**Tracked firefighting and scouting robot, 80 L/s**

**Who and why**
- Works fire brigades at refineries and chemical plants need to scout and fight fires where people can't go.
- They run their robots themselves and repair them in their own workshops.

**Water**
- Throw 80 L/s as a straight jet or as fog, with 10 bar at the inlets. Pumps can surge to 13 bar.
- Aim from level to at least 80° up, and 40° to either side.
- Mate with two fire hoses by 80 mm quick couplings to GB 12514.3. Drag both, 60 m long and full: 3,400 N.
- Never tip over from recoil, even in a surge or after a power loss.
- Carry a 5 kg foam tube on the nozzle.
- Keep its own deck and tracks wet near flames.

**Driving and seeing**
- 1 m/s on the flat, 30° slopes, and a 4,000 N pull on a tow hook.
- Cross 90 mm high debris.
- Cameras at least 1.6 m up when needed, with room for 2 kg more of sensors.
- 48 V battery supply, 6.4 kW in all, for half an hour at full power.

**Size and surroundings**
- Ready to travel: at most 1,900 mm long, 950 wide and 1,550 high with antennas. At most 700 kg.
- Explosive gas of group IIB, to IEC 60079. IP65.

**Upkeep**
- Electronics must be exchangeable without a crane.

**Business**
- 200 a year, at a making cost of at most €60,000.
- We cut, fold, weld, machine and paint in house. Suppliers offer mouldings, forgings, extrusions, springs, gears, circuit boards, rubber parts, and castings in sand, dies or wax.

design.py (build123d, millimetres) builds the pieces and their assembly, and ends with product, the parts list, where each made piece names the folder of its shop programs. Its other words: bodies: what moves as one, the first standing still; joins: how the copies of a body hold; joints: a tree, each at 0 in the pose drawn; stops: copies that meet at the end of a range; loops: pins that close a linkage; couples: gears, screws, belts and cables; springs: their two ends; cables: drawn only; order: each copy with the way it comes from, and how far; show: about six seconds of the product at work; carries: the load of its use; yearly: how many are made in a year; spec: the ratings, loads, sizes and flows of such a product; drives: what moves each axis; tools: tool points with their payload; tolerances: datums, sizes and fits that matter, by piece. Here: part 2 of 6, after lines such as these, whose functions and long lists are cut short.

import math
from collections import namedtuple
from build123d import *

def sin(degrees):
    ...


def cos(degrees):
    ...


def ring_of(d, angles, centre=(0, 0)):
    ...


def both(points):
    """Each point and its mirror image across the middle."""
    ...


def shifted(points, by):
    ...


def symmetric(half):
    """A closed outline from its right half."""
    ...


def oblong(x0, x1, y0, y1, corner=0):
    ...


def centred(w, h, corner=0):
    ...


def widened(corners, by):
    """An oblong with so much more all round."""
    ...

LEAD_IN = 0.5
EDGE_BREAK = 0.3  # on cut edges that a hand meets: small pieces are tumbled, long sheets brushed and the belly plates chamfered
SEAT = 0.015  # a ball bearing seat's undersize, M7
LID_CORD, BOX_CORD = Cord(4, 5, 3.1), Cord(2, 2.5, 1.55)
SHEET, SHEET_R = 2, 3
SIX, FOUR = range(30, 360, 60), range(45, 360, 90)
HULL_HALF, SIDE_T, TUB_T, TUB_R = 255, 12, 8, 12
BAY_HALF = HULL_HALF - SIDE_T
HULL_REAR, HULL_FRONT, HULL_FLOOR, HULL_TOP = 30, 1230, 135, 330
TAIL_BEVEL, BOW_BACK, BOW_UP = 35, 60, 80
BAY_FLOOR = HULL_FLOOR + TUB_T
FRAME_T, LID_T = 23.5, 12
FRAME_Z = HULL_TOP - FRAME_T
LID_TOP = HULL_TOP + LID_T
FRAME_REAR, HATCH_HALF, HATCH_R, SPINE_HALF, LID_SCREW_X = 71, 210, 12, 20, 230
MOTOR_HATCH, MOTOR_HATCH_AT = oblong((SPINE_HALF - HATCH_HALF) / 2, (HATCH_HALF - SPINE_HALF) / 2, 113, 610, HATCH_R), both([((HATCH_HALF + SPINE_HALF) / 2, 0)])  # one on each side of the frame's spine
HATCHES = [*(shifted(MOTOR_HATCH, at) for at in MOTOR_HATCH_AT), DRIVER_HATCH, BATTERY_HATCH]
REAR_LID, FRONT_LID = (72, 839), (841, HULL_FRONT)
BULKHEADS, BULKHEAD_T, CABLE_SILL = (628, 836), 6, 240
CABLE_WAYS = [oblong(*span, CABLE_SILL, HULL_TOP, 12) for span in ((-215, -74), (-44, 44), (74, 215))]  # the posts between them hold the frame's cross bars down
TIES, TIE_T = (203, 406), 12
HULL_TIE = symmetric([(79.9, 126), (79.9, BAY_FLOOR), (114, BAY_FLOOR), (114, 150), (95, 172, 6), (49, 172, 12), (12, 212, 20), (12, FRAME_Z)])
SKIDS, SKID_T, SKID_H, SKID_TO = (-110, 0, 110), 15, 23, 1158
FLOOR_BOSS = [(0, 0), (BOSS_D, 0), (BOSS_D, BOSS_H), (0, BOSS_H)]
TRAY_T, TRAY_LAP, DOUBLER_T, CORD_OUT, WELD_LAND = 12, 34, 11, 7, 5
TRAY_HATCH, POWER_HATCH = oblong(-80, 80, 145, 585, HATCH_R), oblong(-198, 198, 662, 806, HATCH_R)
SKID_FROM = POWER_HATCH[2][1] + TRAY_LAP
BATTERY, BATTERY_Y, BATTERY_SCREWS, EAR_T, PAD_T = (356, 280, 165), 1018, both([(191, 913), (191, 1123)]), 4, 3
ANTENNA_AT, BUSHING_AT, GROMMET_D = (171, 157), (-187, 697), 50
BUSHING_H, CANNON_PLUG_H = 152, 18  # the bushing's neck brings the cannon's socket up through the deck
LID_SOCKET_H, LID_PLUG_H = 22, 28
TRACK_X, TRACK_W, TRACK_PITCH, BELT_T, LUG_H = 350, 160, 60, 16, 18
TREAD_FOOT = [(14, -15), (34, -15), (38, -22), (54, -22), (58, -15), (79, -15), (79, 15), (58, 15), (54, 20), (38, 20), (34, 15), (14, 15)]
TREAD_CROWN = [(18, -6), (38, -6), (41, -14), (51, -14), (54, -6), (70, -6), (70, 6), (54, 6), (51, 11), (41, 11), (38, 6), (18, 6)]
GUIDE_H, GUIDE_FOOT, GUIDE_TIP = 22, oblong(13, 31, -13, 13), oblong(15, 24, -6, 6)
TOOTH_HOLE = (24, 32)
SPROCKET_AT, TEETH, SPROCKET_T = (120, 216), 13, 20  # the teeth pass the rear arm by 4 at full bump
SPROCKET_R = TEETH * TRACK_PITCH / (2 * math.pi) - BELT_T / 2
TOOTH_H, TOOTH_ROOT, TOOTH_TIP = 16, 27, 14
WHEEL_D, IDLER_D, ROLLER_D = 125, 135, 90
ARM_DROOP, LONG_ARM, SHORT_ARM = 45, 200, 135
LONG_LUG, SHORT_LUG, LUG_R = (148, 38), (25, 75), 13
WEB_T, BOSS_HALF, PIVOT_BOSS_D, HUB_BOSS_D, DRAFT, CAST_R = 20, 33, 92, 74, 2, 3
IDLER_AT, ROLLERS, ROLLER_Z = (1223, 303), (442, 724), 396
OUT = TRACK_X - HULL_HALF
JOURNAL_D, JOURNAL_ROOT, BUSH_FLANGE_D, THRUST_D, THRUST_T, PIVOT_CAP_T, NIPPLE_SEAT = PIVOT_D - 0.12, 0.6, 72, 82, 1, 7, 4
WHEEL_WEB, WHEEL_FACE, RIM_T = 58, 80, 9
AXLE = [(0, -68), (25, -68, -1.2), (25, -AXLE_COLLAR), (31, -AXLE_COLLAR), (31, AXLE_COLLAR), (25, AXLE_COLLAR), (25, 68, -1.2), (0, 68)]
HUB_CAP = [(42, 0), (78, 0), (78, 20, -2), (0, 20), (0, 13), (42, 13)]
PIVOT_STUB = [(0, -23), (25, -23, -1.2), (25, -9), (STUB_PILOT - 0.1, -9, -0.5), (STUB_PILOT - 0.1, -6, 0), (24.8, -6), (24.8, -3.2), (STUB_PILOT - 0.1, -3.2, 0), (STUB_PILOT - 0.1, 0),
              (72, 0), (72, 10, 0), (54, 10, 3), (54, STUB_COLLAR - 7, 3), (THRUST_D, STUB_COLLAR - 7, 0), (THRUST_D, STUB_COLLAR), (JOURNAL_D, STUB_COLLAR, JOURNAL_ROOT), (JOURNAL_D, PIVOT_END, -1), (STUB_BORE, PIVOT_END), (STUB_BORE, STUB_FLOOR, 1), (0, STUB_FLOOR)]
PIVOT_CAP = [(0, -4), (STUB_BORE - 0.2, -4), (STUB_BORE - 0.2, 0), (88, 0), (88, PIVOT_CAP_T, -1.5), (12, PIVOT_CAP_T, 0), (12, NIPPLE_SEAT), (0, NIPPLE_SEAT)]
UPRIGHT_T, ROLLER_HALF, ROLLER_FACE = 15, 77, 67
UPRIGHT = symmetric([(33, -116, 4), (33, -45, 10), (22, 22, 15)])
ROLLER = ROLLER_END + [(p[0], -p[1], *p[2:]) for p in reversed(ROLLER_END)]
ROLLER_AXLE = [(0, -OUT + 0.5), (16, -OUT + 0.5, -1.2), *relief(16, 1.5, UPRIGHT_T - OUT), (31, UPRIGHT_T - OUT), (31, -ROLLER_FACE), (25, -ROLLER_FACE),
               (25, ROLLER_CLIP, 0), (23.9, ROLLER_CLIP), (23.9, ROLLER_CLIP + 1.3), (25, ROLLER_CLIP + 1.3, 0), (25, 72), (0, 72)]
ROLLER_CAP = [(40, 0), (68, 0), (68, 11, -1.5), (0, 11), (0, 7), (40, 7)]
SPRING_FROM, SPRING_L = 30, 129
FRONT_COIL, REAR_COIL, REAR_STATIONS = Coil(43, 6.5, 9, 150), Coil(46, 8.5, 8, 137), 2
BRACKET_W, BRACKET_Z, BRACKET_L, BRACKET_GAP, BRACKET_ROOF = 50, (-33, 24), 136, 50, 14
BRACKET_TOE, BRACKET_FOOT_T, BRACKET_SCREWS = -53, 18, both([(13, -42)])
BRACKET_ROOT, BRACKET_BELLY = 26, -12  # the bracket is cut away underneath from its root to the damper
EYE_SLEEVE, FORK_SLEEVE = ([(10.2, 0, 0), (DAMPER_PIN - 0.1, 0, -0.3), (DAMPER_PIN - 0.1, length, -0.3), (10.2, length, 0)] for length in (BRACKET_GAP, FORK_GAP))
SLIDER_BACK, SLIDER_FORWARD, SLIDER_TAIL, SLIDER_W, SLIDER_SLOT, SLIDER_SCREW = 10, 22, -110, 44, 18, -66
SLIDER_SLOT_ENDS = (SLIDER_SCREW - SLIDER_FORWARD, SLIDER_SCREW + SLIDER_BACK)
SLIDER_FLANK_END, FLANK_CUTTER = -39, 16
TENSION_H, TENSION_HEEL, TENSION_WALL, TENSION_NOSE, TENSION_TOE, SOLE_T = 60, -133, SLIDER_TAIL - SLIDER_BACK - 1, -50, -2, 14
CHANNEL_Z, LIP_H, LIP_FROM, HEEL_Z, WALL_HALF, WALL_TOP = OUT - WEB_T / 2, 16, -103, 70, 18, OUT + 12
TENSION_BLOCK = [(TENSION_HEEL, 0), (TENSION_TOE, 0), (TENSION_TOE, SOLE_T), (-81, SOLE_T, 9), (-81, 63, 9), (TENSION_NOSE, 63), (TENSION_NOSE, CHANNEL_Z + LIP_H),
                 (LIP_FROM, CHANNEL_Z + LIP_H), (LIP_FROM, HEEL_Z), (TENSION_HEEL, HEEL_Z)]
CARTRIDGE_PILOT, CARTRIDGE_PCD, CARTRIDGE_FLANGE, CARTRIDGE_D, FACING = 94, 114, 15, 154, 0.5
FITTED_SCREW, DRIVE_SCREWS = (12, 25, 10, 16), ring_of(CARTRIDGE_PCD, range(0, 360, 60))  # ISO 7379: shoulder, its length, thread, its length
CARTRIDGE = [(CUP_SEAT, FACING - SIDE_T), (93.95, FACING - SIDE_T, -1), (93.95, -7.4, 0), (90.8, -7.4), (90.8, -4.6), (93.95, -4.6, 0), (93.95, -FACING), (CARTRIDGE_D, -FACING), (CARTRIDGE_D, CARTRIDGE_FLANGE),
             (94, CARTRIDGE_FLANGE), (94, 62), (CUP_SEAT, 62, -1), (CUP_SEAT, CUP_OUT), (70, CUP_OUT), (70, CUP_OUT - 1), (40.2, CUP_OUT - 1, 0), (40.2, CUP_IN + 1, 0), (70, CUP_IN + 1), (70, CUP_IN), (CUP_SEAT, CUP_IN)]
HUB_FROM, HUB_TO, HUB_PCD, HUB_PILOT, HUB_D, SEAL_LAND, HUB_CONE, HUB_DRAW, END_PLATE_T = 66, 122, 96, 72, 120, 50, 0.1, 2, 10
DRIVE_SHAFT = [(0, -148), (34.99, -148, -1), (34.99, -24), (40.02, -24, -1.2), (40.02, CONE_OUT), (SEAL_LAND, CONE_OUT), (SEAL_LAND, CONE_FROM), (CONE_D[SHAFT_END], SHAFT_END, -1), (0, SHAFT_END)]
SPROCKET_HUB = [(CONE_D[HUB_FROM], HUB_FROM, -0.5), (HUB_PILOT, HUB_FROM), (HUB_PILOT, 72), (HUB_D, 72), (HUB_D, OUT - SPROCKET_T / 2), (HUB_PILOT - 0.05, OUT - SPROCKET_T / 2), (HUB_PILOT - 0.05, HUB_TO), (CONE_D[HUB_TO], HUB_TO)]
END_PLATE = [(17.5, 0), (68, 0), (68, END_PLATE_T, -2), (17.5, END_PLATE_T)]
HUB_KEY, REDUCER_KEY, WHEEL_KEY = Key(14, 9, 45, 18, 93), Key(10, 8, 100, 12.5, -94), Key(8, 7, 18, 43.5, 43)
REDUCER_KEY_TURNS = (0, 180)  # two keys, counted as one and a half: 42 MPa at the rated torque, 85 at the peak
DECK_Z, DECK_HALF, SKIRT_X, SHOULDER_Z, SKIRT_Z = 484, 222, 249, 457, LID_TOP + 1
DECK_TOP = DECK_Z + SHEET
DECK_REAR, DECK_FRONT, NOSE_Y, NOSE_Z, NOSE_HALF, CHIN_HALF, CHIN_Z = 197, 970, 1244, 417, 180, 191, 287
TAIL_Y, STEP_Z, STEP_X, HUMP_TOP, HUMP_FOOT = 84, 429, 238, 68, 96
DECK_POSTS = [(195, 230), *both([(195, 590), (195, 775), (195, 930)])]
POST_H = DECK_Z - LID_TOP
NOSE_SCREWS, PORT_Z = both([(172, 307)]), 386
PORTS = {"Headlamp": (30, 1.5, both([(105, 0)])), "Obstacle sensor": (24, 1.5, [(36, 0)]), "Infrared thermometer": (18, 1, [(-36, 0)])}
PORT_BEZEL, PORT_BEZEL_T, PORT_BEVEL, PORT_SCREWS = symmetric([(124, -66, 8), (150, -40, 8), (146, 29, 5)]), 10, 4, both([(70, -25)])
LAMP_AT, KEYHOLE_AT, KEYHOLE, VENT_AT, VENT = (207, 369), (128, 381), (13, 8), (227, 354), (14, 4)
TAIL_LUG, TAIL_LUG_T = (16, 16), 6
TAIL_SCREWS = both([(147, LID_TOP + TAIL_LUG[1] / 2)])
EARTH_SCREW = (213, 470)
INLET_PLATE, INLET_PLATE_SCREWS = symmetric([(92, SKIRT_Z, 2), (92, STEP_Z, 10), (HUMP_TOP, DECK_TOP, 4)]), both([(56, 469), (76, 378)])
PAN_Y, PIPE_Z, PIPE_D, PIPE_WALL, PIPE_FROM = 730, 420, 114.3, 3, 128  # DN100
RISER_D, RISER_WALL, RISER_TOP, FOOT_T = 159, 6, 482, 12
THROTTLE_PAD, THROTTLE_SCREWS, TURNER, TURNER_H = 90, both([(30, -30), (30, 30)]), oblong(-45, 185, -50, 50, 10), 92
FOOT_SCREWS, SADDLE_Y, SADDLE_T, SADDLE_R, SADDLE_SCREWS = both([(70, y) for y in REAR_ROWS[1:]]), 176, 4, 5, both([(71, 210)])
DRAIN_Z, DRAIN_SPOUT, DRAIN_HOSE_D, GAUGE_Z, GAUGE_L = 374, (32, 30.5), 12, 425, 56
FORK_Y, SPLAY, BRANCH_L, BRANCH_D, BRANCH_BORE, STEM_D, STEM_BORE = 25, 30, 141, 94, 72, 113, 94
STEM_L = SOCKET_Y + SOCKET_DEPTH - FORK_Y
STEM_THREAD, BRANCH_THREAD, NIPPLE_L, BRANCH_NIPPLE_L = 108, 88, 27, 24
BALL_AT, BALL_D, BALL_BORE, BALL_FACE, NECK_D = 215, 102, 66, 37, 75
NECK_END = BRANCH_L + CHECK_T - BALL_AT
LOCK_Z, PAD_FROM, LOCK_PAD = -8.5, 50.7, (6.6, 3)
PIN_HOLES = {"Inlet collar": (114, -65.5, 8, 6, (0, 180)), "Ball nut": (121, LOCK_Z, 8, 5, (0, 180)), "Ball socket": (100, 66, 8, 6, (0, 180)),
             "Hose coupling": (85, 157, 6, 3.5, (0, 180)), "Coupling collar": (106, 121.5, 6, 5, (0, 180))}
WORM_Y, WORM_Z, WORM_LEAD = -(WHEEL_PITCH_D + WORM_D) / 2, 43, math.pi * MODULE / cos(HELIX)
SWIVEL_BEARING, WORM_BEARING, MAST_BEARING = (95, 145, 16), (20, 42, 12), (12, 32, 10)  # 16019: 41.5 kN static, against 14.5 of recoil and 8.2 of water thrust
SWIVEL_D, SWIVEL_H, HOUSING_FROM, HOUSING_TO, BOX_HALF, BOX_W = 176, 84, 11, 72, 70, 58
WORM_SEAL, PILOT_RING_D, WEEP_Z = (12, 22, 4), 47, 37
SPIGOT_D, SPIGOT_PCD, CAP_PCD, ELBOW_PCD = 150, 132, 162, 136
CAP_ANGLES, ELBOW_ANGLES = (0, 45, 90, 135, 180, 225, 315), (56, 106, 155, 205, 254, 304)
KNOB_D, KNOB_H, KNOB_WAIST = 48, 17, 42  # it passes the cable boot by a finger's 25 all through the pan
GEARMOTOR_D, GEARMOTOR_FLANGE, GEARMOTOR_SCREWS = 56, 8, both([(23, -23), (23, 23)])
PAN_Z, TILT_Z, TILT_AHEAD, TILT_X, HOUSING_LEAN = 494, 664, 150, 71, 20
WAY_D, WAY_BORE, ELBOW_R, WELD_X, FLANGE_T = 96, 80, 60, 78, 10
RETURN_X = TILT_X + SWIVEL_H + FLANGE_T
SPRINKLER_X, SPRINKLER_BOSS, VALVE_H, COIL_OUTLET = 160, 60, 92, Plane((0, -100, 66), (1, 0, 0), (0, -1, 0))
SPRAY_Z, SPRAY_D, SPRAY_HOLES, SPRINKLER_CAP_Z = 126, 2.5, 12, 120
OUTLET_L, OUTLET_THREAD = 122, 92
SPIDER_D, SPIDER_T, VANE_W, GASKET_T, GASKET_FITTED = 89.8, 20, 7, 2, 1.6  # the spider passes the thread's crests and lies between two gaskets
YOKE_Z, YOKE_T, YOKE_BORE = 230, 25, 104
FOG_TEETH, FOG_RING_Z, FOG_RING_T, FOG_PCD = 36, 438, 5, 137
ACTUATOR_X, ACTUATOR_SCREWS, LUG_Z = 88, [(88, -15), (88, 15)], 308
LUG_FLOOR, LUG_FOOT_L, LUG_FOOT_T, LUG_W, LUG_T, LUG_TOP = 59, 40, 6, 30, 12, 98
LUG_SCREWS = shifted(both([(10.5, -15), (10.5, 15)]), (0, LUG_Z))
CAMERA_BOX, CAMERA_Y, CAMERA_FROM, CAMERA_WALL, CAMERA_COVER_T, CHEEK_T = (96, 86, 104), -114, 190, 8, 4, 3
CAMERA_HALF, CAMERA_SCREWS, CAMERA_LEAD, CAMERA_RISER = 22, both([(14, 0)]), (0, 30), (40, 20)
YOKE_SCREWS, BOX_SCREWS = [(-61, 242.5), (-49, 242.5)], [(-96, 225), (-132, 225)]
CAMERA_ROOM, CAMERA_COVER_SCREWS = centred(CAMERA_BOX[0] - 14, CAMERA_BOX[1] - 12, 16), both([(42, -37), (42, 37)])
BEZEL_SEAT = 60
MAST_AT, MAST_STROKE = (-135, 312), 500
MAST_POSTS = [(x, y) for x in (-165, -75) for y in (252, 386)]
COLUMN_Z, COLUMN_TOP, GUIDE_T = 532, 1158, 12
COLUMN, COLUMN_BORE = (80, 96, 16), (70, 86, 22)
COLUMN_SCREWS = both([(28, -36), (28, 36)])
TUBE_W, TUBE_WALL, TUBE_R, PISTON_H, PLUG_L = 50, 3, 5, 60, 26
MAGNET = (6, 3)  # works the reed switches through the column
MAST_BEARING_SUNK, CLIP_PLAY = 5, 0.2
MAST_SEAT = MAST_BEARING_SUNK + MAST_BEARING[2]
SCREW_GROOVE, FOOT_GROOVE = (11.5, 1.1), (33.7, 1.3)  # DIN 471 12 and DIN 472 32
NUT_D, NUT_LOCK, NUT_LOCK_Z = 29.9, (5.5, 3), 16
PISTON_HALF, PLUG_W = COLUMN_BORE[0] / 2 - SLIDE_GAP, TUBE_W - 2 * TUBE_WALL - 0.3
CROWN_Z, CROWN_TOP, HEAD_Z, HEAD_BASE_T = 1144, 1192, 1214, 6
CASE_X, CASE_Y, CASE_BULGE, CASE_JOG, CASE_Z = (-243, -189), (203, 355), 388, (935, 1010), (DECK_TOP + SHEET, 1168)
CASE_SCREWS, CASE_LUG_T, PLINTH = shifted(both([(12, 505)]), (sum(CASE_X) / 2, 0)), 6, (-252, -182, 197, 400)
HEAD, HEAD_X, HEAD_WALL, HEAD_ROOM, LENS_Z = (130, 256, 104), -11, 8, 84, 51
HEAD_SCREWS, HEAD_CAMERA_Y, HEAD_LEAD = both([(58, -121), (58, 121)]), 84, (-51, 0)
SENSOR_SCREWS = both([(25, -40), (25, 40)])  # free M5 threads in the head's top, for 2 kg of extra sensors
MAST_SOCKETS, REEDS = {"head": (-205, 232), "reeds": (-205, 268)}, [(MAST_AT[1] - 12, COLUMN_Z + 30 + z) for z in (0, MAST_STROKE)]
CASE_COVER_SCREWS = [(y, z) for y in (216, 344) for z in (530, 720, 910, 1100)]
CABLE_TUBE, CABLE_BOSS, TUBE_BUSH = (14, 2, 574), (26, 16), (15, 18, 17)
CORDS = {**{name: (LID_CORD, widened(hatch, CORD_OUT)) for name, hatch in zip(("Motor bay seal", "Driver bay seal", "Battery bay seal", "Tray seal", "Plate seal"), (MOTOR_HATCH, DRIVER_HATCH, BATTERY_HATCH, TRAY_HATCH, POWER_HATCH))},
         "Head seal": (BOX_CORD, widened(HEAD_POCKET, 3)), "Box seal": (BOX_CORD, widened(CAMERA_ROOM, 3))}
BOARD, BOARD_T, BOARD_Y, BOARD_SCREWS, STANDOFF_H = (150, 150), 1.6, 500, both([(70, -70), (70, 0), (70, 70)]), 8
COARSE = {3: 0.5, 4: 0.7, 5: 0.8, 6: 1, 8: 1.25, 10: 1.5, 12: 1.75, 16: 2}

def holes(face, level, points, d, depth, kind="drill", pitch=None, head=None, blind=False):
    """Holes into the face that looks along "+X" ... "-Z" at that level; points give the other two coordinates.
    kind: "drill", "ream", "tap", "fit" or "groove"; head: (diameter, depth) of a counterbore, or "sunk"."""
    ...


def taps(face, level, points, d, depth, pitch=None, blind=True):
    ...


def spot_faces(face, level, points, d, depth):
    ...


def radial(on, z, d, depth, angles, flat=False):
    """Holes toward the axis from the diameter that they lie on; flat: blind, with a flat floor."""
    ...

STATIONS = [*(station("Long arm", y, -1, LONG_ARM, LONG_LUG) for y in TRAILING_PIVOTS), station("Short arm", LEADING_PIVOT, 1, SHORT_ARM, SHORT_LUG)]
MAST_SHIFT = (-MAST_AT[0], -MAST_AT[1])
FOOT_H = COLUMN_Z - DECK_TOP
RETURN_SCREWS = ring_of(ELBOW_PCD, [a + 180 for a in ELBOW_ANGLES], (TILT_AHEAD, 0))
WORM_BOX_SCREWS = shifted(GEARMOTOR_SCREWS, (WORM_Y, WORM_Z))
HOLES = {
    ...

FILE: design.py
    "Front deck": holes("+Z", DECK_TOP, [p for p in DECK_POSTS if p[1] > PAN_Y], 7, SHEET),
    "Nose": holes("+Y", NOSE_Y + SHEET, NOSE_SCREWS, 7, SHEET) + holes("+Y", NOSE_Y + SHEET, shifted(PORT_SCREWS, (0, PORT_Z)), 4.5, SHEET)
    + [h for d, _, points in PORTS.values() for h in holes("+Y", NOSE_Y + SHEET, [(-x, PORT_Z) for x, _ in points], d + 2, SHEET)],
    "Port bezel": [h for d, pitch, points in PORTS.values() for h in taps("+Z", PORT_BEZEL_T, points, d, PORT_BEZEL_T, pitch, False)] + taps("-Z", 0, PORT_SCREWS, 4, 6.5),
    "Left step": holes("+Z", STEP_Z + SHEET, both([ANTENNA_AT])[:1], 16.5, SHEET),
    "Right step": holes("+Z", STEP_Z + SHEET, [ANTENNA_AT], 16.5, SHEET),
    "Tail wall": holes("+Z", SHEET, [(0, PIPE_Z)], 121, SHEET) + holes("+Z", SHEET, both([LAMP_AT]), 16.5, SHEET) + holes("+Z", SHEET, INLET_PLATE_SCREWS, 5.4, SHEET) + holes("+Z", SHEET, TAIL_SCREWS, 5, SHEET),
    "Tail lug": taps("+Z", TAIL_LUG_T, [(0, 0)], 4, TAIL_LUG_T, blind=False),
    "Inlet plate": holes("+Z", SHEET, [(0, PIPE_Z)], 119, SHEET) + holes("+Z", SHEET, INLET_PLATE_SCREWS, 4.5, SHEET),
    "Mast plinth": holes("+Z", DECK_TOP + SHEET, MAST_SOCKETS.values(), 16.5, SHEET) + holes("-X", PLINTH[0] - SHEET, [EARTH_SCREW], 5.4, SHEET),
    "Case wall": holes("+Z", SHEET, REEDS, 8, SHEET),
    "Deck post": taps("+Z", POST_H, [(0, 0)], 6, 14),
    "Case shell": holes("-Y", CASE_Y[0] - SHEET, CASE_SCREWS, 5.5, SHEET) + holes("-X", CASE_X[0] - SHEET, CASE_COVER_SCREWS, 5.4, SHEET),
    "Case cover": holes("+Z", SHEET, CASE_COVER_SCREWS, 4.5, SHEET),
    "Case front": holes("+Y", CASE_Y[1] + SHEET, CASE_SCREWS, 5.5, SHEET),
    "Case lug": taps("+Z", CASE_LUG_T, both([(12, CASE_SCREWS[0][1] - CASE_Z[0])]), 5, CASE_LUG_T, blind=False),
    "Riser foot": holes("+Z", FOOT_T, FOOT_SCREWS, 11, FOOT_T),
    "Riser": holes("-Y", -RISER_D / 2, [(0, PIPE_Z - LID_TOP - FOOT_T)], PIPE_D + 0.2, 36) + taps("+Y", RISER_D / 2, [(0, DRAIN_Z - LID_TOP - FOOT_T)], 20.955, RISER_WALL + 2, 1.814, False)  # Rp1/2
    + taps("-X", -RISER_D / 2, [(0, GAUGE_Z - LID_TOP - FOOT_T)], 13.157, RISER_WALL + 2, 1.337, False),  # Rp1/4
    "Riser flange": taps("+Z", PAN_Z - RISER_TOP, ring_of(SPIGOT_PCD, SIX), 6, 11.6),
    "Pipe saddle": holes("+Z", LID_TOP + SADDLE_T, SADDLE_SCREWS, 9, SADDLE_T),
    "Ball nut": taps("+Y", 60.5, [(0, LOCK_Z)], 8, 12, blind=False),
    "Swivel spigot": holes("+Z", 10, ring_of(SPIGOT_PCD, SIX), 6.6, 10, head="sunk"),
    "Swivel housing": taps("+Z", HOUSING_TO, ring_of(CAP_PCD, CAP_ANGLES), 6, 14) + holes("+X", BOX_HALF, [(WORM_Y, WORM_Z)], WORM_BEARING[1], 2 * BOX_HALF, "fit")
    + [h for s in "+-" for h in holes(s + "X", int(s + "1") * BOX_HALF, [(WORM_Y, WORM_Z)], PILOT_RING_D, BOX_CORD.depth, blind=True)]
    + taps("-Y", WORM_Y - BOX_W / 2, [(0, WORM_Z)], 6, 9, blind=False) + taps("+Y", SWIVEL_D / 2, [(0, WEEP_Z)], 6, 12.5, blind=False)
    + taps("+X", BOX_HALF, WORM_BOX_SCREWS, 4, 7.5) + taps("-X", -BOX_HALF, WORM_BOX_SCREWS, 4, 7.5),
    "Swivel cap": holes("+Z", SWIVEL_H, ring_of(CAP_PCD, CAP_ANGLES), 6.6, SWIVEL_H - HOUSING_TO, head=(10.5, 6.2))
    + taps("+Z", SWIVEL_H, ring_of(ELBOW_PCD, [a - lean for a in ELBOW_ANGLES for lean in (0, HOUSING_LEAN)]), 6, 11.5),
    "Worm cover": holes("+Z", 6, GEARMOTOR_SCREWS, 4.5, 6) + holes("-Z", 0, [(0, 0)], 12.5, 6, head=WORM_SEAL[1:]),
    "Hand knob": taps("+Y", KNOB_D / 2, [(0, 7)], 5, KNOB_D / 2 - 5, blind=False),
    "Rise elbow": holes("-Z", 0, ring_of(ELBOW_PCD, ELBOW_ANGLES), 6.6, FLANGE_T + 1) + spot_faces("+Z", FLANGE_T + 6, ring_of(ELBOW_PCD, ELBOW_ANGLES), 12, 6),
    "Return bend": holes("-X", RETURN_X - FLANGE_T, RETURN_SCREWS, 6.6, FLANGE_T + 1) + spot_faces("+X", RETURN_X + 6, RETURN_SCREWS, 12, 6)
    + taps("+Z", SPRINKLER_BOSS, [(SPRINKLER_X, 0)], 26.44, 25, 1.814, False),  # G3/4
    "Outlet elbow": taps("-X", -TILT_X, ring_of(SPIGOT_PCD, range(0, 360, 60)), 6, 14, blind=False),
    "Sprinkler body": radial(44, SPRAY_Z, SPRAY_D, 14, range(0, 360, 360 // SPRAY_HOLES)),
    "Nozzle sleeve": taps("+Z", FOG_RING_Z, ring_of(FOG_PCD, FOUR), 4, 9) + taps("+X", LUG_FLOOR, LUG_SCREWS, 4, 7.2),
    "Spider": holes("+Z", SPIDER_T, [(0, 0)], 12.2, SPIDER_T),
    "Fog ring": holes("+Z", FOG_RING_T, ring_of(FOG_PCD, FOUR), 4.5, FOG_RING_T),
    "Sleeve lug": holes("+Z", LUG_Z + LUG_T / 2, [(ACTUATOR_X, 0)], 6.6, LUG_T) + holes("+X", LUG_FLOOR + LUG_FOOT_T, LUG_SCREWS, 4.5, LUG_FOOT_T),
    "Throttle body": taps("+Z", THROTTLE_PAD, THROTTLE_SCREWS, 6, 8, blind=False),
    "Throttle actuator": holes("+Z", TURNER_H, THROTTLE_SCREWS, 6.6, TURNER_H, head=(11, TURNER_H - 52)),
    "Nozzle yoke": holes("+Z", YOKE_T, [(ACTUATOR_X, 0)], 16, YOKE_T) + holes("+Z", YOKE_T, ACTUATOR_SCREWS, 5.5, YOKE_T, head=(9.5, 13))
    + holes("+Y", 13, [(-70, YOKE_T / 2)], 6.6, 12) + taps("-Y", -13, [(-70, YOKE_T / 2)], 6, 12, blind=False)
    + [h for s in "+-" for h in taps(s + "X", int(s + "1") * CAMERA_BOX[0] / 2, shifted(YOKE_SCREWS, (0, -YOKE_Z)), 4, 8)],
    "Camera box": holes("+Z", CAMERA_BOX[2], [(0, 0)], BEZEL_SEAT, CAMERA_WALL, "fit") + taps("-Z", 0, CAMERA_COVER_SCREWS, 4, 10)
    + [h for s in "+-" for h in taps(s + "X", int(s + "1") * CAMERA_BOX[0] / 2, shifted(BOX_SCREWS, (-CAMERA_Y, -CAMERA_FROM)), 4, 10, blind=False)],
    "Camera cover": holes("+Z", CAMERA_COVER_T, CAMERA_COVER_SCREWS + CAMERA_SCREWS, 4.5, CAMERA_COVER_T) + taps("+Z", CAMERA_COVER_T, [CAMERA_LEAD], 12, CAMERA_COVER_T, 1, False),
    "Camera cheek": holes("+Z", CHEEK_T, YOKE_SCREWS + BOX_SCREWS, 4.5, CHEEK_T),
    "Camera": taps("-Z", 0, CAMERA_SCREWS, 4, 10) + taps("-Y", -CAMERA_HALF, shifted(CAMERA_SCREWS, (0, 30)), 4, 10),
    "Camera riser": holes("+Z", LENS_Z - CAMERA_HALF, CAMERA_SCREWS, 4.5, LENS_Z - CAMERA_HALF),
    "Mast foot": holes("+Z", 26, shifted(MAST_POSTS, MAST_SHIFT), 6.6, 26, head=(11, 8)) + holes("-Z", 0, COLUMN_SCREWS, 5.5, FOOT_H, head=(9.5, 18))
    + taps("-Z", 0, GEARMOTOR_SCREWS, 4, 10) + holes("+Z", FOOT_H, [(0, 0)], MAST_BEARING[1] - SEAT, MAST_SEAT, "fit", blind=True) + holes("+Z", FOOT_H, [(0, 0)], 25, FOOT_H) + holes("-Z", 0, [(0, 0)], 42, 3.5, "fit", blind=True)
    + holes("+Z", FOOT_H - MAST_BEARING_SUNK + CLIP_PLAY + FOOT_GROOVE[1], [(0, 0)], *FOOT_GROOVE, "groove"),
    "Mast column": taps("-Z", 0, COLUMN_SCREWS, 5, 14) + taps("+Z", COLUMN_TOP - COLUMN_Z, COLUMN_SCREWS, 5, 14) + taps("-X", -COLUMN[0] / 2, [(0, PISTON_H + MAST_STROKE + 3)], 6, 5, blind=False)
    + holes("-X", -COLUMN[0] / 2, [(12, 4)], 4, 5),  # drain and vent
    "Mast guide": holes("+Z", GUIDE_T, COLUMN_SCREWS, 5.5, GUIDE_T),
    "Mast crown": holes("+Z", CROWN_TOP - CROWN_Z, COLUMN_SCREWS, 5.5, 22, head=(9.5, 6)) + holes("+Z", CROWN_TOP - CROWN_Z, [(HEAD_X + HEAD_LEAD[0], 0)], TUBE_BUSH[1], 22),
    "Mast piston": holes("-Z", 0, [(0, 0)], 30, 32, "fit", blind=True) + holes("+Z", PISTON_H + PLUG_L, [(0, 0)], 18, PISTON_H + PLUG_L - 32) + spot_faces("-X", -PISTON_HALF, [(-12, 30)], *MAGNET)
    + [h for s in "+-" for h in taps(s + "Y", int(s + "1") * PLUG_W / 2, [(0, PISTON_H + 12)], 5, 14, blind=False)] + taps("+X", PISTON_HALF, [(0, NUT_LOCK_Z)], 5, 21, blind=False),
    "Mast tube": [h for s in "+-" for h in holes(s + "Y", int(s + "1") * TUBE_W / 2, [(0, 12), (0, HEAD_Z - COLUMN_Z - PISTON_H - 12)], 5.5, TUBE_WALL)],
    "Head base": holes("+Z", HEAD_BASE_T, HEAD_SCREWS + both([(14, -HEAD_CAMERA_Y), (14, HEAD_CAMERA_Y)]), 4.5, HEAD_BASE_T) + holes("-Z", -CABLE_BOSS[1], [HEAD_LEAD], 10, CABLE_BOSS[1] + HEAD_BASE_T, head=(CABLE_TUBE[0] + 0.2, CABLE_BOSS[1]))
    + [h for s in "+-" for h in taps(s + "Y", int(s + "1") * PLUG_W / 2, [(-HEAD_X, -12)], 5, 12)],
    "Head housing": taps("-Z", 0, HEAD_SCREWS, 4, 12) + [h for s in "+-" for h in holes(s + "Y", int(s + "1") * HEAD[1] / 2, [(0, LENS_Z)], BEZEL_SEAT, HEAD_WALL, "fit")]
    + taps("+Y", HEAD[1] / 2, [(-42, 16)], 12, 12, 1, False) + taps("+Z", HEAD[2], [(0, 0)], 12, HEAD[2] - HEAD_ROOM, 1, False)
    + taps("+Z", HEAD[2], SENSOR_SCREWS, 5, 10),
    "Actuator case": taps("+Z", 0, shifted(ACTUATOR_SCREWS, (-ACTUATOR_X, 0)), 5, 10),
    "Actuator rod": taps("+Z", LUG_Z - LUG_T / 2 - YOKE_Z, [(0, 0)], 6, 12),
    "Damper body": holes("+X", 18, [(0, 0)], 10.2, 8) + taps("-X", -21, [(0, 0)], 10, 10, blind=False),
}
HOLES["Idler wheel"] = HOLES["Road wheel"]
HOLES |= {piece: HOLES.get(piece, []) + radial(*sizes, flat=True) for piece, sizes in PIN_HOLES.items()}


def male(d, pitch, z0, z1):
    return {"male": True, "d": d, "pitch": pitch, "from": [0, 0, z0], "to": [0, 0, z1]}


def female(d, pitch, z0, z1):
    return {**male(d, pitch, z0, z1), "male": False}


def branch(s):
    """The manifold's left or right branch: z runs out along it, y is up."""
    return Plane((0, 0, 0), x_dir=(cos(SPLAY), s * sin(SPLAY), 0), z_dir=(s * sin(SPLAY), -cos(SPLAY), 0))


def thread_on(plane, thread):
    return {**thread, **{end: list(plane.from_local_coords(tuple(thread[end]))) for end in ("from", "to")}}


STEM_PLANE, COIL_PLANE = Plane((0, 0, 0), x_dir=(-1, 0, 0), z_dir=(0, 1, 0)), Plane((0, -23, 45), x_dir=(1, 0, 0), z_dir=(0, -1, 0))
# Threads about a piece's own axis; each runs from its mouth inward.
THREADS = {
    "Wheel axle": [male(25, 1.5, 68, 54), male(25, 1.5, -68, -54)], "Pivot stub": [male(25, 1.5, -23, -11.3)], "Roller axle": [male(16, 1.5, -OUT + 0.5, UPRIGHT_T - OUT - 2.5)],
    "Drive shaft": [male(40, 1.5, -24, -9)], "Weld stud": [male(8, 1.25, 16, 2)], "Pipe socket": [female(STEM_THREAD, 2, 0, 20)],
    "Manifold": [thread_on(STEM_PLANE, male(STEM_THREAD, 2, STEM_L, STEM_L - 24)), *(thread_on(branch(s), male(BRANCH_THREAD, 2, BRANCH_L, BRANCH_L - 21)) for s in (-1, 1))],
    "Inlet collar": [female(BRANCH_THREAD, 2, -92, -77), female(NECK_D, 1.5, -48, NECK_END)], "Inlet ball": [male(NECK_D, 1.5, NECK_END, -46)], "Ball nut": [female(114, 1.5, 16, 1)],
    "Ball socket": [male(114, 1.5, -2, 16.5), female(85, 2, 100, 82)], "Hose coupling": [male(85, 2, 79, 133)], "Coupling collar": [female(85, 2, 116, 128)],
    "Outlet elbow": [male(OUTLET_THREAD, 2, OUTLET_L, OUTLET_L - 24)], "Nozzle barrel": [female(OUTLET_THREAD, 2, 100, 118)],
    "Baffle stem": [male(12, 1.75, 108, 128), male(12, 1.75, 446, 428)],
    "Sprinkler body": [male(26.44, 1.814, -14, -3), male(24, 1.5, 141, 131.5)], "Sprinkler cap": [female(24, 1.5, 9, 20.5)],
    "Sprinkler valve": [male(26.44, 1.814, -16, 0), female(26.44, 1.814, VALVE_H, VALVE_H - 17), thread_on(COIL_PLANE, female(20, 1, 0, -11))],
    "Drain valve": [male(20.955, 1.814, -10, 0)], "Pressure transmitter": [male(13.157, 1.337, -9, 0)], "Grease nipple": [male(6, 1, -5, 0)], "Weep valve": [male(6, 1, -5, 0)],
    "Slotted nut KM5": [female(25, 1.5, 0, 7)], "Slotted nut KM8": [female(40, 1.5, 0, 9)], "Breather": [male(25, 1.5, -12, 0)], "Flush nipple": [male(6, 1, -5, 0)],
    "Lid socket": [male(25, 1.5, -12, 0), male(22, 1, LID_SOCKET_H, 10)], "Lid plug": [female(22, 1, -10, 0)], "Fitted screw": [male(FITTED_SCREW[2], 1.5, -FITTED_SCREW[1] - FITTED_SCREW[3], -FITTED_SCREW[1])],
    "Damper rod": [male(10, 1.5, SPRING_FROM + SPRING_L + 3, SPRING_FROM + SPRING_L - 10)], "Damper eye": [female(10, 1.5, SPRING_FROM + SPRING_L - 10, SPRING_FROM + SPRING_L + 5)],
    "Line bushing": [male(25, 1.5, -12, 0), male(36, 1.5, BUSHING_H, BUSHING_H - 12)], "Cannon plug": [female(36, 1.5, -10, 0)],
    "Mast socket": [male(16, 1.5, -14, 0), male(12, 1, 13, 4)], "Mast plug": [female(12, 1, 0, 8)], "Conduit gland": [male(12, 1, -6, 0)], "Valve coil": [male(20, 1, -10, 0)],
    "Tow hook": [male(20, 1.5, -23, 0)], "Charging socket": [male(40, 1.5, -TUB_T, 0)], "Stop button": [male(22, 1, -20, 0)], "Stop button nut": [female(22, 1, 0, 6)],
    "Key switch": [male(22, 1.5, -16, 0)], "Key switch nut": [female(22, 1.5, 0, 5)],
    "Video antenna": [male(16, 1.5, -14, 0)], "Control antenna": [male(16, 1.5, -14, 0)], "Lamp base": [male(16, 1.5, -14, 0)],
    "Gas probe": [male(12, 1, -24, 0)], "Microphone": [male(12, 1, -24, 0)], "Standoff": [male(3, 0.5, -5, 0), female(3, 0.5, STANDOFF_H, 2)],
    **{name: [male(d, pitch, -30, 0)] for name, (d, pitch, _) in PORTS.items()},
}


# ---------------------------------------------------------------- sketches and features
def outline(points, plane=Plane.XY):
    """The face inside an outline, with its corners rounded or chamfered."""
    spots, corners, edges = [Vector(p[0], p[1]) for p in points], [], []
    for k, here in enumerate(spots):
        size = points[k][2] if len(points[k]) > 2 else 0
        back, on = (spots[k - 1] - here).normalized(), (spots[(k + 1) % len(spots)] - here).normalized()
        half = back.get_angle(on) / 2
        reach = size * cos(half) / sin(half) if size > 0 else -size
        corners.append((here + back * reach, here + (back + on).normalized() * (size / sin(half) - size) if size > 0 else None, here + on * reach))
    for k, (start, middle, end) in enumerate(corners):
        if (start - corners[k - 1][2]).length > 1e-6:
            edges.append(Edge.make_line(corners[k - 1][2], start))
        if (end - start).length > 1e-6:
            edges.append(Edge.make_line(start, end) if middle is None else Edge.make_three_point_arc(start, middle, end))
    return plane * Face(Wire(edges))


def prism(points, z0, z1, plane=Plane.XY, mode=Mode.ADD):
    extrude(outline(points, plane.offset(z0)), z1 - z0, dir=plane.z_dir, mode=mode)


def rod(d, z0, z1, at=(0, 0), plane=Plane.XY, mode=Mode.ADD):
    add(Solid.make_cylinder(d / 2, z1 - z0, Plane(plane.from_local_coords((*at, z0)), plane.x_dir, plane.z_dir)), mode=mode)


def cord_groove(seal, z, way, at=(0, 0)):
    """Sinks a seal's groove from the face at z, upward or downward."""
    cord, line = CORDS[seal]
    outer, inner = (outline(widened(line, s * cord.width / 2), Plane((*at, z))).outer_wire() for s in (1, -1))
    extrude(Face(outer, [inner]), cord.depth, dir=(0, 0, way), mode=Mode.SUBTRACT)


def with_lead_ins(section, size):
    """A section by radius, with a chamfer on each square outside corner that has no corner size of its own."""
    spots = [Vector(p[0] / 2, p[1]) for p in section]
    sense = sum(spots[k - 1].cross(p).Z for k, p in enumerate(spots))
    out = []
    for k, p in enumerate(spots):
        a, b = p - spots[k - 1], spots[(k + 1) % len(spots)] - p
        square = p.X > 0 and a.cross(b).Z * sense > 0 and abs(a.dot(b)) < 1e-6 and min(a.length, b.length) > 1.9
        out.append((p.X, p.Y, section[k][2] if len(section[k]) > 2 else -size * square))
    return out

def turned(section, plane=Plane.XY, lead_in=LEAD_IN, mode=Mode.ADD):
    """Revolves a section about the plane's z."""
    revolve(outline(with_lead_ins(section, lead_in), Plane(plane.origin, plane.x_dir, -plane.y_dir)), Axis(plane.origin, plane.z_dir), mode=mode)


def drill(piece):
    """Cuts the holes that HOLES lists for a piece. A blind thread has its tap drill's run-out, a blind reamed hole the drill's point, a fit its lead-in."""
    cutters = []
    for h in HOLES[piece]:
        r = h.d / 2
        mouth = [(r + LEAD_IN, 0), (r, LEAD_IN)] if h.kind == "fit" else [(r, 0)]
        if h.head == "sunk":
            mouth = [(sunk_d(h.d) / 2, 0), (r, sunk_d(h.d) / 2 - r)]
        elif h.head and h.head[0] > h.d:
            mouth = [(h.head[0] / 2, 0), (h.head[0] / 2, h.head[1]), (r, h.head[1])]
        floor = [(r, h.depth)]
        if h.kind == "tap" and h.blind:
            floor += [(r - h.pitch / 2, h.depth), (r - h.pitch / 2, h.depth + h.runout * h.pitch)]
        half = outline([(0, 0), *mouth, *floor, (0, floor[-1][1] + 0.6 * r * (h.kind == "ream" and h.blind))], Plane.XZ)
        cutters.append(Plane(h.at, z_dir=h.way) * Solid.revolve(half, 360, Axis.Z))
    for kind in ("drill", "spot face", "ream", "tap", "fit", "groove"):
        if batch := [c for c, h in zip(cutters, HOLES[piece]) if h.kind == kind]:
            add(batch, mode=Mode.SUBTRACT)


def sunk_d(clearance):
    """The countersink for an ISO 10642 head over that clearance hole."""
    return 2.24 * max(d for d in COARSE if d < clearance)


Bend = namedtuple("Bend", "parent child start end angle centre")


def bends_of(panels, t, r):
    """Panels of a folded sheet, cut back to their bends. A panel is (its parent, corners); its first two corners lie on the bend line.
    The metal lies on the side from which the corners run anticlockwise. Gives corners, normals and bends."""
    corners = [[Vector(p) for p in points] for _, points in panels]
    normals = [sum((c[k - 1].cross(p) for k, p in enumerate(c)), Vector()).normalized() for c in corners]
    lines = []
    for child, (parent, points) in enumerate(panels[1:], 1):
        origin, along = Vector(points[0]), (Vector(points[1]) - Vector(points[0])).normalized()
        inward = {child: normals[child].cross(along), parent: along.cross(normals[parent])}
        angle = math.copysign(normals[parent].get_angle(normals[child]), inward[child].dot(normals[parent]))
        radius = r + t if angle > 0 else r
        setback = radius * math.tan(math.radians(abs(angle) / 2))
        for k, way in inward.items():
            kept = []
            for a, b in zip(corners[k][-1:] + corners[k], corners[k]):
                da, db = (a - origin).dot(way) - setback, (b - origin).dot(way) - setback
                kept += [a + (b - a) * (da / (da - db))] if da * db < 0 else []
                kept += [b] if db >= 0 else []
            corners[k] = kept
        lines.append((parent, child, origin, along, inward, setback, angle, radius))
    bends = []
    for parent, child, origin, along, inward, setback, angle, radius in lines:
        spans = [[(p - origin).dot(along) for p in corners[k] if abs((p - origin).dot(way) - setback) < 1e-6] for k, way in inward.items()]
        start, end = (origin + inward[parent] * setback + along * s for s in (max(map(min, spans)), min(map(max, spans))))
        bends.append(Bend(parent, child, start, end, angle, start + normals[parent] * math.copysign(radius, angle)))
    return corners, normals, bends


def folded(panels, t=SHEET, r=SHEET_R):
    """A sheet t thick: its flat panels, joined by bends of inside radius r."""
    corners, normals, bends = bends_of(panels, t, r)
    for points, normal in zip(corners, normals):
        extrude(Face(Wire.make_polygon(points)), t, dir=normal)
    for b in bends:
        up = normals[b.parent] * t
        revolve(Face(Wire.make_polygon([b.start, b.end, b.end + up, b.start + up])), Axis(b.centre, (b.end - b.start) * b.angle), abs(b.angle))


def break_edges(sheet, t, only=lambda edge: True):
    """Breaks the cut edges round both faces of a sheet t thick, or only some."""
    faces = sheet.faces()

    def square(edge):
        a, b = (f.normal_at(edge @ 0.5) for f in faces if any(map(edge.is_same, f.edges())))
        return abs(a.dot(b)) < 0.01
    if EDGE_BREAK:
        chamfer([e for e in sheet.edges() if abs(e.length - t) > 1e-6 and only(e) and square(e)], EDGE_BREAK)


def tapered(foot, crown, z0, z1):
    return Solid.make_loft([outline(foot, Plane.XY.offset(z0)).outer_wire(), outline(crown, Plane.XY.offset(z1)).outer_wire()], ruled=True)


def hexagon(af):
    return ring_of(af / cos(30), range(0, 360, 60))


def octagon(w, h, cut, grow=0, corner=3):
    x, y, c = w / 2 + grow, h / 2 + grow, cut + 0.6 * grow
    return symmetric([(x - c, -y, corner), (x, c - y, corner), (x, y - c, corner), (x - c, y, corner)])


# ---------------------------------------------------------------- hull
def tub_panels():
    """Floor, rear wall, tail bevel, bow and front wall, by their outer faces."""
    def strip(a, b, s):
        return [(s * BAY_HALF, *a), (-s * BAY_HALF, *a), (-s * BAY_HALF, *b), (s * BAY_HALF, *b)]
    top, knee, heel, toe, bow, prow = (p[:2] for p in hull_outline())
    return [(None, strip(heel, toe, -1)), (0, strip(heel, knee, 1)), (1, strip(knee, top, 1)), (0, strip(toe, bow, -1)), (3, strip(bow, prow, -1))]


def hull_outline():
    r = TUB_R + TUB_T
    return [(HULL_REAR + TAIL_BEVEL, HULL_TOP), (HULL_REAR, HULL_TOP - TAIL_BEVEL, r), (HULL_REAR, HULL_FLOOR, r), (HULL_FRONT - BOW_BACK, HULL_FLOOR, r), (HULL_FRONT, HULL_FLOOR + BOW_UP, r), (HULL_FRONT, HULL_TOP)]


def doubler(hatch):
    """Seal-welded under the floor round a belly hatch: it stiffens the rim and is the plate's seat. The floor closes its tapped holes."""
    prism(widened(hatch, TRAY_LAP), 0, DOUBLER_T)
    prism(hatch, 0, DOUBLER_T, mode=Mode.SUBTRACT)


def make_hull_tub():
    with BuildPart() as p:
        folded(tub_panels(), TUB_T, TUB_R)
        for hatch in (TRAY_HATCH, POWER_HATCH):
            prism(widened(hatch, WELD_LAND), HULL_FLOOR, BAY_FLOOR, mode=Mode.SUBTRACT)
        drill("Hull tub")
    return p.part


def make_hull_side():
    with BuildPart() as p:
        prism(hull_outline(), 0, SIDE_T)
        for z in (0, SIDE_T - FACING):
            rod(CARTRIDGE_D + 1, z, z + FACING, SPROCKET_AT, mode=Mode.SUBTRACT)
        turned([(0, FACING), (CARTRIDGE_PILOT + 2 * LEAD_IN, FACING), (CARTRIDGE_PILOT, FACING + LEAD_IN), (0, FACING + LEAD_IN)], Plane((*SPROCKET_AT, 0)), 0, Mode.SUBTRACT)
        drill("Hull side")
    return p.part


def make_hull_frame():
    with BuildPart() as p:
        prism(oblong(-BAY_HALF, BAY_HALF, FRAME_REAR, HULL_FRONT - TUB_T), 0, FRAME_T)
        for hatch in HATCHES:
            prism(hatch, 0, FRAME_T, mode=Mode.SUBTRACT)
        drill("Hull frame")
    return p.part


def make_bulkhead():
    with BuildPart() as p:
        prism(oblong(-BAY_HALF, BAY_HALF, BAY_FLOOR, FRAME_Z, -12), 0, BULKHEAD_T)  # corners clipped over the hull's seams
        for way in CABLE_WAYS:
            prism(way, 0, BULKHEAD_T, mode=Mode.SUBTRACT)
    return p.part


def make_hull_tie():
    with BuildPart() as p:
        prism(HULL_TIE, 0, TIE_T)
    return p.part


def make_skid():
    with BuildPart() as p:
        prism([(SKID_FROM, 0), (SKID_FROM, -DOUBLER_T + 1), (SKID_FROM + 14, -SKID_H), (SKID_TO - 20, -SKID_H), (SKID_TO, -8), (SKID_TO, 0)], 0, SKID_T)
        break_edges(p, SKID_T)
    return p.part


def make_floor_boss():
    with BuildPart() as p:
        turned(FLOOR_BOSS)
        drill("Floor boss")
    return p.part


def make_tray_doubler():
    with BuildPart() as p:
        doubler(TRAY_HATCH)
        drill("Tray doubler")
    return p.part


def make_power_doubler():
    with BuildPart() as p:
        doubler(POWER_HATCH)
        drill("Power doubler")
    return p.part


def make_rear_lid():
    with BuildPart() as p:
        prism(oblong(-HULL_HALF + 1, HULL_HALF - 1, *REAR_LID, 3), 0, LID_T)
        for at in MOTOR_HATCH_AT:
            cord_groove("Motor bay seal", 0, 1, at)
        cord_groove("Driver bay seal", 0, 1)
        drill("Rear lid")
    return p.part


def make_front_lid():
    with BuildPart() as p:
        prism(oblong(-HULL_HALF + 1, HULL_HALF - 1, *FRONT_LID, 3), 0, LID_T)
        break_edges(p, LID_T, lambda e: e.center().Z > LID_T / 2)  # its top lies bare beside the nose; the flame path stays whole
        cord_groove("Battery bay seal", 0, 1)
        drill("Front lid")
    return p.part


def make_battery_pad():
    with BuildPart() as p:
        prism(centred(BATTERY[0] - 20, BATTERY[1] - 20, 10), 0, PAD_T)
    return p.part


def make_electronics_tray():
    with BuildPart() as p:
        prism(widened(TRAY_HATCH, TRAY_LAP), 0, TRAY_T)
        cord_groove("Tray seal", TRAY_T, -1)
        drill("Electronics tray")
    return p.part


def make_power_plate():
    with BuildPart() as p:
        prism(widened(POWER_HATCH, TRAY_LAP), 0, TRAY_T)
        cord_groove("Plate seal", TRAY_T, -1)
        drill("Power plate")
    return p.part


def make_control_board():
    with BuildPart() as p:
        prism(centred(*BOARD), 0, BOARD_T)
        drill("Control board")
    return p.part


# ---------------------------------------------------------------- running gear
def cast_link(web, bosses, stock):
    """A drafted web with round bosses that blend into it; stock is left on the bosses' faces."""
    with BuildPart(mode=Mode.PRIVATE) as p:
        extrude(web, WEB_T / 2, taper=DRAFT)
        for x, collar in bosses:
            foot, top = collar - 2 * CAST_R - 2, BOSS_HALF + stock
            turned([(0, 0), (collar - 1.6, 0), (collar - 1.6, WEB_T / 2), (foot, WEB_T / 2, CAST_R), (foot - 2 * (top - WEB_T / 2) * sin(DRAFT), top), (0, top)], Plane((x, 0, 0)), 0)
        mirror(about=Plane.XY)
    return p.part


def arm_casting(length, lug, stock=0):
    """Pivot boss, wheel boss, and the web between them with its damper lug."""
    with BuildSketch(mode=Mode.PRIVATE) as web:
        Circle(PIVOT_BOSS_D / 2)
        with Locations((length, 0)):
            Circle(HUB_BOSS_D / 2)
        Polygon((0, -34), (length, -20), (length, 20), (0, 34), align=None)
        with Locations((lug[0], lug[1] / 2)):
            SlotCenterToCenter(lug[1], 2 * LUG_R, rotation=90)
        fillet([v for v in web.vertices() if abs(v.Y) > 1 and abs(v.Y - lug[1]) > 0.01], 4)
    return cast_link(web.sketch, [(0, PIVOT_BOSS_D), (length, HUB_BOSS_D)], stock)


def slider_casting(stock=0):
    with BuildSketch(mode=Mode.PRIVATE) as web:
        Circle(HUB_BOSS_D / 2)
        add(outline(oblong(SLIDER_TAIL, 0, -SLIDER_W / 2 - 2, SLIDER_W / 2 + 2, CAST_R)))
        fillet(web.vertices().filter_by_position(Axis.X, -HUB_BOSS_D / 2, -1), 7)
    return cast_link(web.sketch, [(0, HUB_BOSS_D)], stock)


def wheel_section(d):
    return [(25.04, BOSS_HALF), (32, BOSS_HALF), (32, BOSS_HALF + 2), (d, BOSS_HALF + 2, -2), (d, WHEEL_FACE, -2), (d - 2 * RIM_T, WHEEL_FACE, -1.5), (d - 2 * RIM_T, WHEEL_WEB, 2), (25.04, WHEEL_WEB)]


def make_long_arm():
    with BuildPart() as p:
        add(arm_casting(LONG_ARM, LONG_LUG))
        drill("Long arm")
    return p.part


def make_short_arm():
    with BuildPart() as p:
        add(arm_casting(SHORT_ARM, SHORT_LUG))
        drill("Short arm")
    return p.part


def make_idler_slider():
    with BuildPart() as p:
        add(slider_casting())
        with BuildSketch():
            with Locations((sum(SLIDER_SLOT_ENDS) / 2, 0)):
                SlotCenterToCenter(SLIDER_BACK + SLIDER_FORWARD, SLIDER_SLOT)
            with Locations(*[(SLIDER_TAIL, s * (SLIDER_W + FLANK_CUTTER) / 2) for s in (-1, 1)]):
                SlotCenterToCenter(2 * (SLIDER_FLANK_END - SLIDER_TAIL), FLANK_CUTTER)
        extrude(amount=WEB_T / 2, both=True, mode=Mode.SUBTRACT)
        drill("Idler slider")
    return p.part


def make_tension_block():
    with BuildPart() as p:
        prism(TENSION_BLOCK, -TENSION_H / 2, TENSION_H / 2, Plane.XZ)
        prism(oblong(LIP_FROM, TENSION_NOSE, -SLIDER_W / 2 - 0.1, SLIDER_W / 2 + 0.1), CHANNEL_Z, WALL_TOP, mode=Mode.SUBTRACT)
        prism(oblong(TENSION_HEEL, TENSION_WALL, -WALL_HALF, WALL_HALF), HEEL_Z, WALL_TOP)
        drill("Tension block")
    return p.part


def make_road_wheel():
    with BuildPart() as p:
        turned(wheel_section(WHEEL_D))
        drill("Road wheel")
    return p.part


def make_idler_wheel():
    with BuildPart() as p:
        turned(wheel_section(IDLER_D))
        drill("Idler wheel")
    return p.part


def make_wheel_axle():
    with BuildPart() as p:
        turned(AXLE)
    return p.part


def make_hub_cap():
    with BuildPart() as p:
        turned(HUB_CAP)
        drill("Hub cap")
    return p.part


def make_pivot_stub():
    with BuildPart() as p:
        turned(PIVOT_STUB)
        drill("Pivot stub")
    return p.part


def make_pivot_cap():
    with BuildPart() as p:
        turned(PIVOT_CAP)
        drill("Pivot cap")
    return p.part


def make_thrust_plate():
    with BuildPart() as p:
        rod(THRUST_D, 0, THRUST_T)
        drill("Thrust plate")
    return p.part


def make_roller():
    with BuildPart() as p:
        turned(ROLLER)
        drill("Roller")
    return p.part


def make_roller_axle():
    with BuildPart() as p:
        turned(ROLLER_AXLE)
        drill("Roller axle")
    return p.part


def make_roller_cap():
    with BuildPart() as p:
        turned(ROLLER_CAP)
        drill("Roller cap")
    return p.part


def make_roller_upright():
    with BuildPart() as p:
        prism(UPRIGHT, 0, UPRIGHT_T)
        drill("Roller upright")
    return p.part


def make_damper_bracket():
    with BuildPart() as p:
        prism(oblong(-BRACKET_W / 2, BRACKET_W / 2, *BRACKET_Z), 0, BRACKET_L)
        prism(oblong(-BRACKET_W / 2, BRACKET_W / 2, BRACKET_TOE, 0), 0, BRACKET_FOOT_T)
        prism(oblong(-BRACKET_W, BRACKET_W, BRACKET_Z[0], BRACKET_ROOF), OUT - BRACKET_GAP / 2, OUT + BRACKET_GAP / 2, mode=Mode.SUBTRACT)
        prism(oblong(-BRACKET_W, BRACKET_W, BRACKET_Z[0], BRACKET_BELLY), BRACKET_ROOT, OUT, mode=Mode.SUBTRACT)
        drill("Damper bracket")
    return p.part


def make_eye_sleeve():
    with BuildPart() as p:
        turned(EYE_SLEEVE)
    return p.part


def make_fork_sleeve():
    with BuildPart() as p:
        turned(FORK_SLEEVE)
    return p.part


def coil_envelope(coil):
    rod(coil.d, 0, SPRING_L)
    rod(coil.d - 2 * coil.wire, 0, SPRING_L, mode=Mode.SUBTRACT)


def make_suspension_spring():
    with BuildPart() as p:
        coil_envelope(FRONT_COIL)
    return p.part


def make_rear_spring():
    with BuildPart() as p:
        coil_envelope(REAR_COIL)
    return p.part


def keyseat(key, turn=0):
    with BuildSketch(Plane((key.floor * cos(turn), key.floor * sin(turn), key.middle), (0, 0, 1), (cos(turn), sin(turn), 0)), mode=Mode.PRIVATE) as seat:
        SlotOverall(key.length, key.w)
    extrude(seat.sketch, key.h, mode=Mode.SUBTRACT)


def keyway(key, z0, z1, turn=0):
    prism(oblong(0, key.floor + key.h + 0.3, -key.w / 2, key.w / 2), z0, z1, Plane.XY.rotated((0, 0, turn)), Mode.SUBTRACT)


def make_bearing_cartridge():
    with BuildPart() as p:
        turned(CARTRIDGE)
        drill("Bearing cartridge")
    return p.part


def make_drive_shaft():
    with BuildPart() as p:
        turned(DRIVE_SHAFT)
        keyseat(HUB_KEY)
        for turn in REDUCER_KEY_TURNS:
            keyseat(REDUCER_KEY, turn)
        drill("Drive shaft")
    return p.part


def make_sprocket_hub():
    with BuildPart() as p:
        turned(SPROCKET_HUB)
        keyway(HUB_KEY, HUB_FROM, HUB_TO)
        drill("Sprocket hub")
    return p.part


def make_sprocket():
    with BuildPart() as p:
        rod(2 * SPROCKET_R, 0, SPROCKET_T)
        tooth = outline([(SPROCKET_R - 2, -TOOTH_ROOT / 2), (SPROCKET_R + TOOTH_H, -TOOTH_TIP / 2, 4), (SPROCKET_R + TOOTH_H, TOOTH_TIP / 2, 4), (SPROCKET_R - 2, TOOTH_ROOT / 2)])
        with BuildSketch():
            with PolarLocations(0, TEETH):
                add(tooth)
        extrude(amount=SPROCKET_T)
        drill("Sprocket")
    return p.part


def make_end_plate():
    with BuildPart() as p:
        turned(END_PLATE)
    return p.part


def track_runs():
    """The belt's middle line, anticlockwise in (y, z) from the sprocket: for each wheel its centre, radius, and the angles at which the belt meets and leaves it."""
    wheels = [(SPROCKET_AT, SPROCKET_R), (STATIONS[0].wheel, WHEEL_D / 2), (STATIONS[-1].wheel, WHEEL_D / 2), (IDLER_AT, IDLER_D / 2), *(((y, ROLLER_Z), ROLLER_D / 2) for y in reversed(ROLLERS))]
    leaves = [math.degrees(math.atan2(b[1] - a[1], b[0] - a[0]) - math.acos((ra - rb) / math.dist(a, b))) for (a, ra), (b, rb) in zip(wheels, wheels[1:] + wheels[:1])]
    return [(Vector(c), r + BELT_T / 2, leaves[k - 1], leaves[k - 1] + (leaves[k] - leaves[k - 1]) % 360) for k, (c, r) in enumerate(wheels)]


def track_edges(out):
    arcs = [[c + Vector(cos(a), sin(a)) * (r + out) for a in (meets, (meets + leaves) / 2, leaves)] for c, r, meets, leaves in track_runs()]
    return [e for arc, following in zip(arcs, arcs[1:] + arcs[:1]) for e in (Edge.make_three_point_arc(*arc), Edge.make_line(arc[2], following[0]))]


SPROCKET_PHASE = sum(track_runs()[0][2:]) / 2
TRACK_L = sum(e.length for e in track_edges(0))
LINKS = round(TRACK_L / TRACK_PITCH)


def track_places(phase):
    """One place a link: x across the belt, z outward. Phase 0 is a sprocket hole."""
    edges, places = track_edges(0), []
    for link in range(LINKS):
        run, k = (edges[0].length / 2 + (link + phase) * TRACK_L / LINKS) % TRACK_L, 0
        while run > edges[k].length:
            run, k = run - edges[k].length, k + 1
        along = edges[k].tangent_at(run / edges[k].length)
        places.append(Plane(edges[k].position_at(run / edges[k].length), (0, 0, 1), (along.Y, -along.X, 0)).location)
    return places


def make_track():
    with BuildPart() as p:
        extrude(Face(Wire(track_edges(BELT_T / 2)), [Wire(track_edges(-BELT_T / 2))]), TRACK_W / 2, both=True)
        tread = tapered(TREAD_FOOT, TREAD_CROWN, BELT_T / 4, BELT_T / 2 + LUG_H)
        guide = tapered(GUIDE_FOOT, GUIDE_TIP, -BELT_T / 4, -BELT_T / 2 - GUIDE_H)
        add([place * Rot(0, 0, turn) * tread for turn, phase in ((0, 0.25), (180, 0.75)) for place in track_places(phase)]
            + [place * Rot(0, 0, turn) * guide for turn in (0, 180) for place in track_places(0.5)], clean=False)
        hole = tapered(centred(*TOOTH_HOLE), centred(*TOOTH_HOLE), -BELT_T, BELT_T)
        add([place * hole for place in track_places(0)], clean=False, mode=Mode.SUBTRACT)
        add(Solid.make_box(HULL_FRONT, 5, TRACK_W, Plane((0, -4.99, -TRACK_W / 2))), clean=False, mode=Mode.SUBTRACT)  # the floor flattens the treads
    return p.part


# ---------------------------------------------------------------- deck
def deck_panels(y0, y1):
    """Top, shoulders and skirts between two stations."""
    panels = [(None, [(-DECK_HALF, y0, DECK_Z), (DECK_HALF, y0, DECK_Z), (DECK_HALF, y1, DECK_Z), (-DECK_HALF, y1, DECK_Z)])]
    for s, (a, b) in ((1, (y1, y0)), (-1, (y0, y1))):
        panels.append((0, [(s * DECK_HALF, a, DECK_Z), (s * DECK_HALF, b, DECK_Z), (s * SKIRT_X, b, SHOULDER_Z), (s * SKIRT_X, a, SHOULDER_Z)]))
        panels.append((len(panels) - 1, [(s * SKIRT_X, a, SHOULDER_Z), (s * SKIRT_X, b, SHOULDER_Z), (s * SKIRT_X, b, SKIRT_Z), (s * SKIRT_X, a, SKIRT_Z)]))
    return panels


def mirrored(points):
    """A panel on the robot's other side."""
    return [(-x, y, z) for x, y, z in (points[1], points[0], *reversed(points[2:]))]


def rear_deck_panels():
    return deck_panels(DECK_REAR, PAN_Y - 0.5)


def front_deck_panels():
    return deck_panels(PAN_Y + 0.5, DECK_FRONT)


def cheek_x(y, z):
    """The plane of the nose's right cheek."""
    lean = (CHIN_HALF - NOSE_HALF) / (NOSE_Z - SKIRT_Z)
    return NOSE_HALF + lean * (NOSE_Z - z) + (DECK_HALF - NOSE_HALF + lean * (DECK_Z - NOSE_Z)) * (NOSE_Y - y) / (NOSE_Y - DECK_FRONT)


def nose_panels():
    """Hood, face and cheeks."""
    hood = [(-DECK_HALF, DECK_FRONT, DECK_Z), (DECK_HALF, DECK_FRONT, DECK_Z), (NOSE_HALF, NOSE_Y, NOSE_Z), (-NOSE_HALF, NOSE_Y, NOSE_Z)]
    edge = [(-NOSE_HALF, NOSE_Z), (-CHIN_HALF, SKIRT_Z), (-CHIN_HALF, CHIN_Z + 14), (14 - CHIN_HALF, CHIN_Z)]
    face = [(x, NOSE_Y, z) for x, z in [(NOSE_HALF, NOSE_Z), *symmetric(edge)[:-1]]]
    cheek = [hood[2], hood[1], *((cheek_x(y, z), y, z) for y, z in ((DECK_FRONT, SKIRT_Z), (NOSE_Y - 1, SKIRT_Z), (NOSE_Y - 1, NOSE_Z - 1)))]
    return [(None, hood), (0, [face[1], face[0], *reversed(face[2:])]), (0, cheek), (0, mirrored(cheek))]


def step_panels(s):
    """A rear step: its top, its side, and the wall up to the deck."""
    y, x = DECK_REAR, HUMP_FOOT + 1
    top = [(x - 3, TAIL_Y, STEP_Z), (STEP_X, TAIL_Y, STEP_Z), (SKIRT_X, y, STEP_Z), (x - 3, y, STEP_Z)]
    side = [top[2], top[1], (STEP_X, TAIL_Y, SKIRT_Z), (SKIRT_X, y, SKIRT_Z)]
    wall = [(x, y, STEP_Z), top[2], (SKIRT_X, y, SHOULDER_Z + 2), (DECK_HALF, y, DECK_TOP), (HUMP_TOP + 2, y, DECK_TOP), (x + 1.5, y, STEP_Z + 1)]
    return [(parent, points if s > 0 else mirrored(points)) for parent, points in ((None, top), (0, side), (0, wall))]
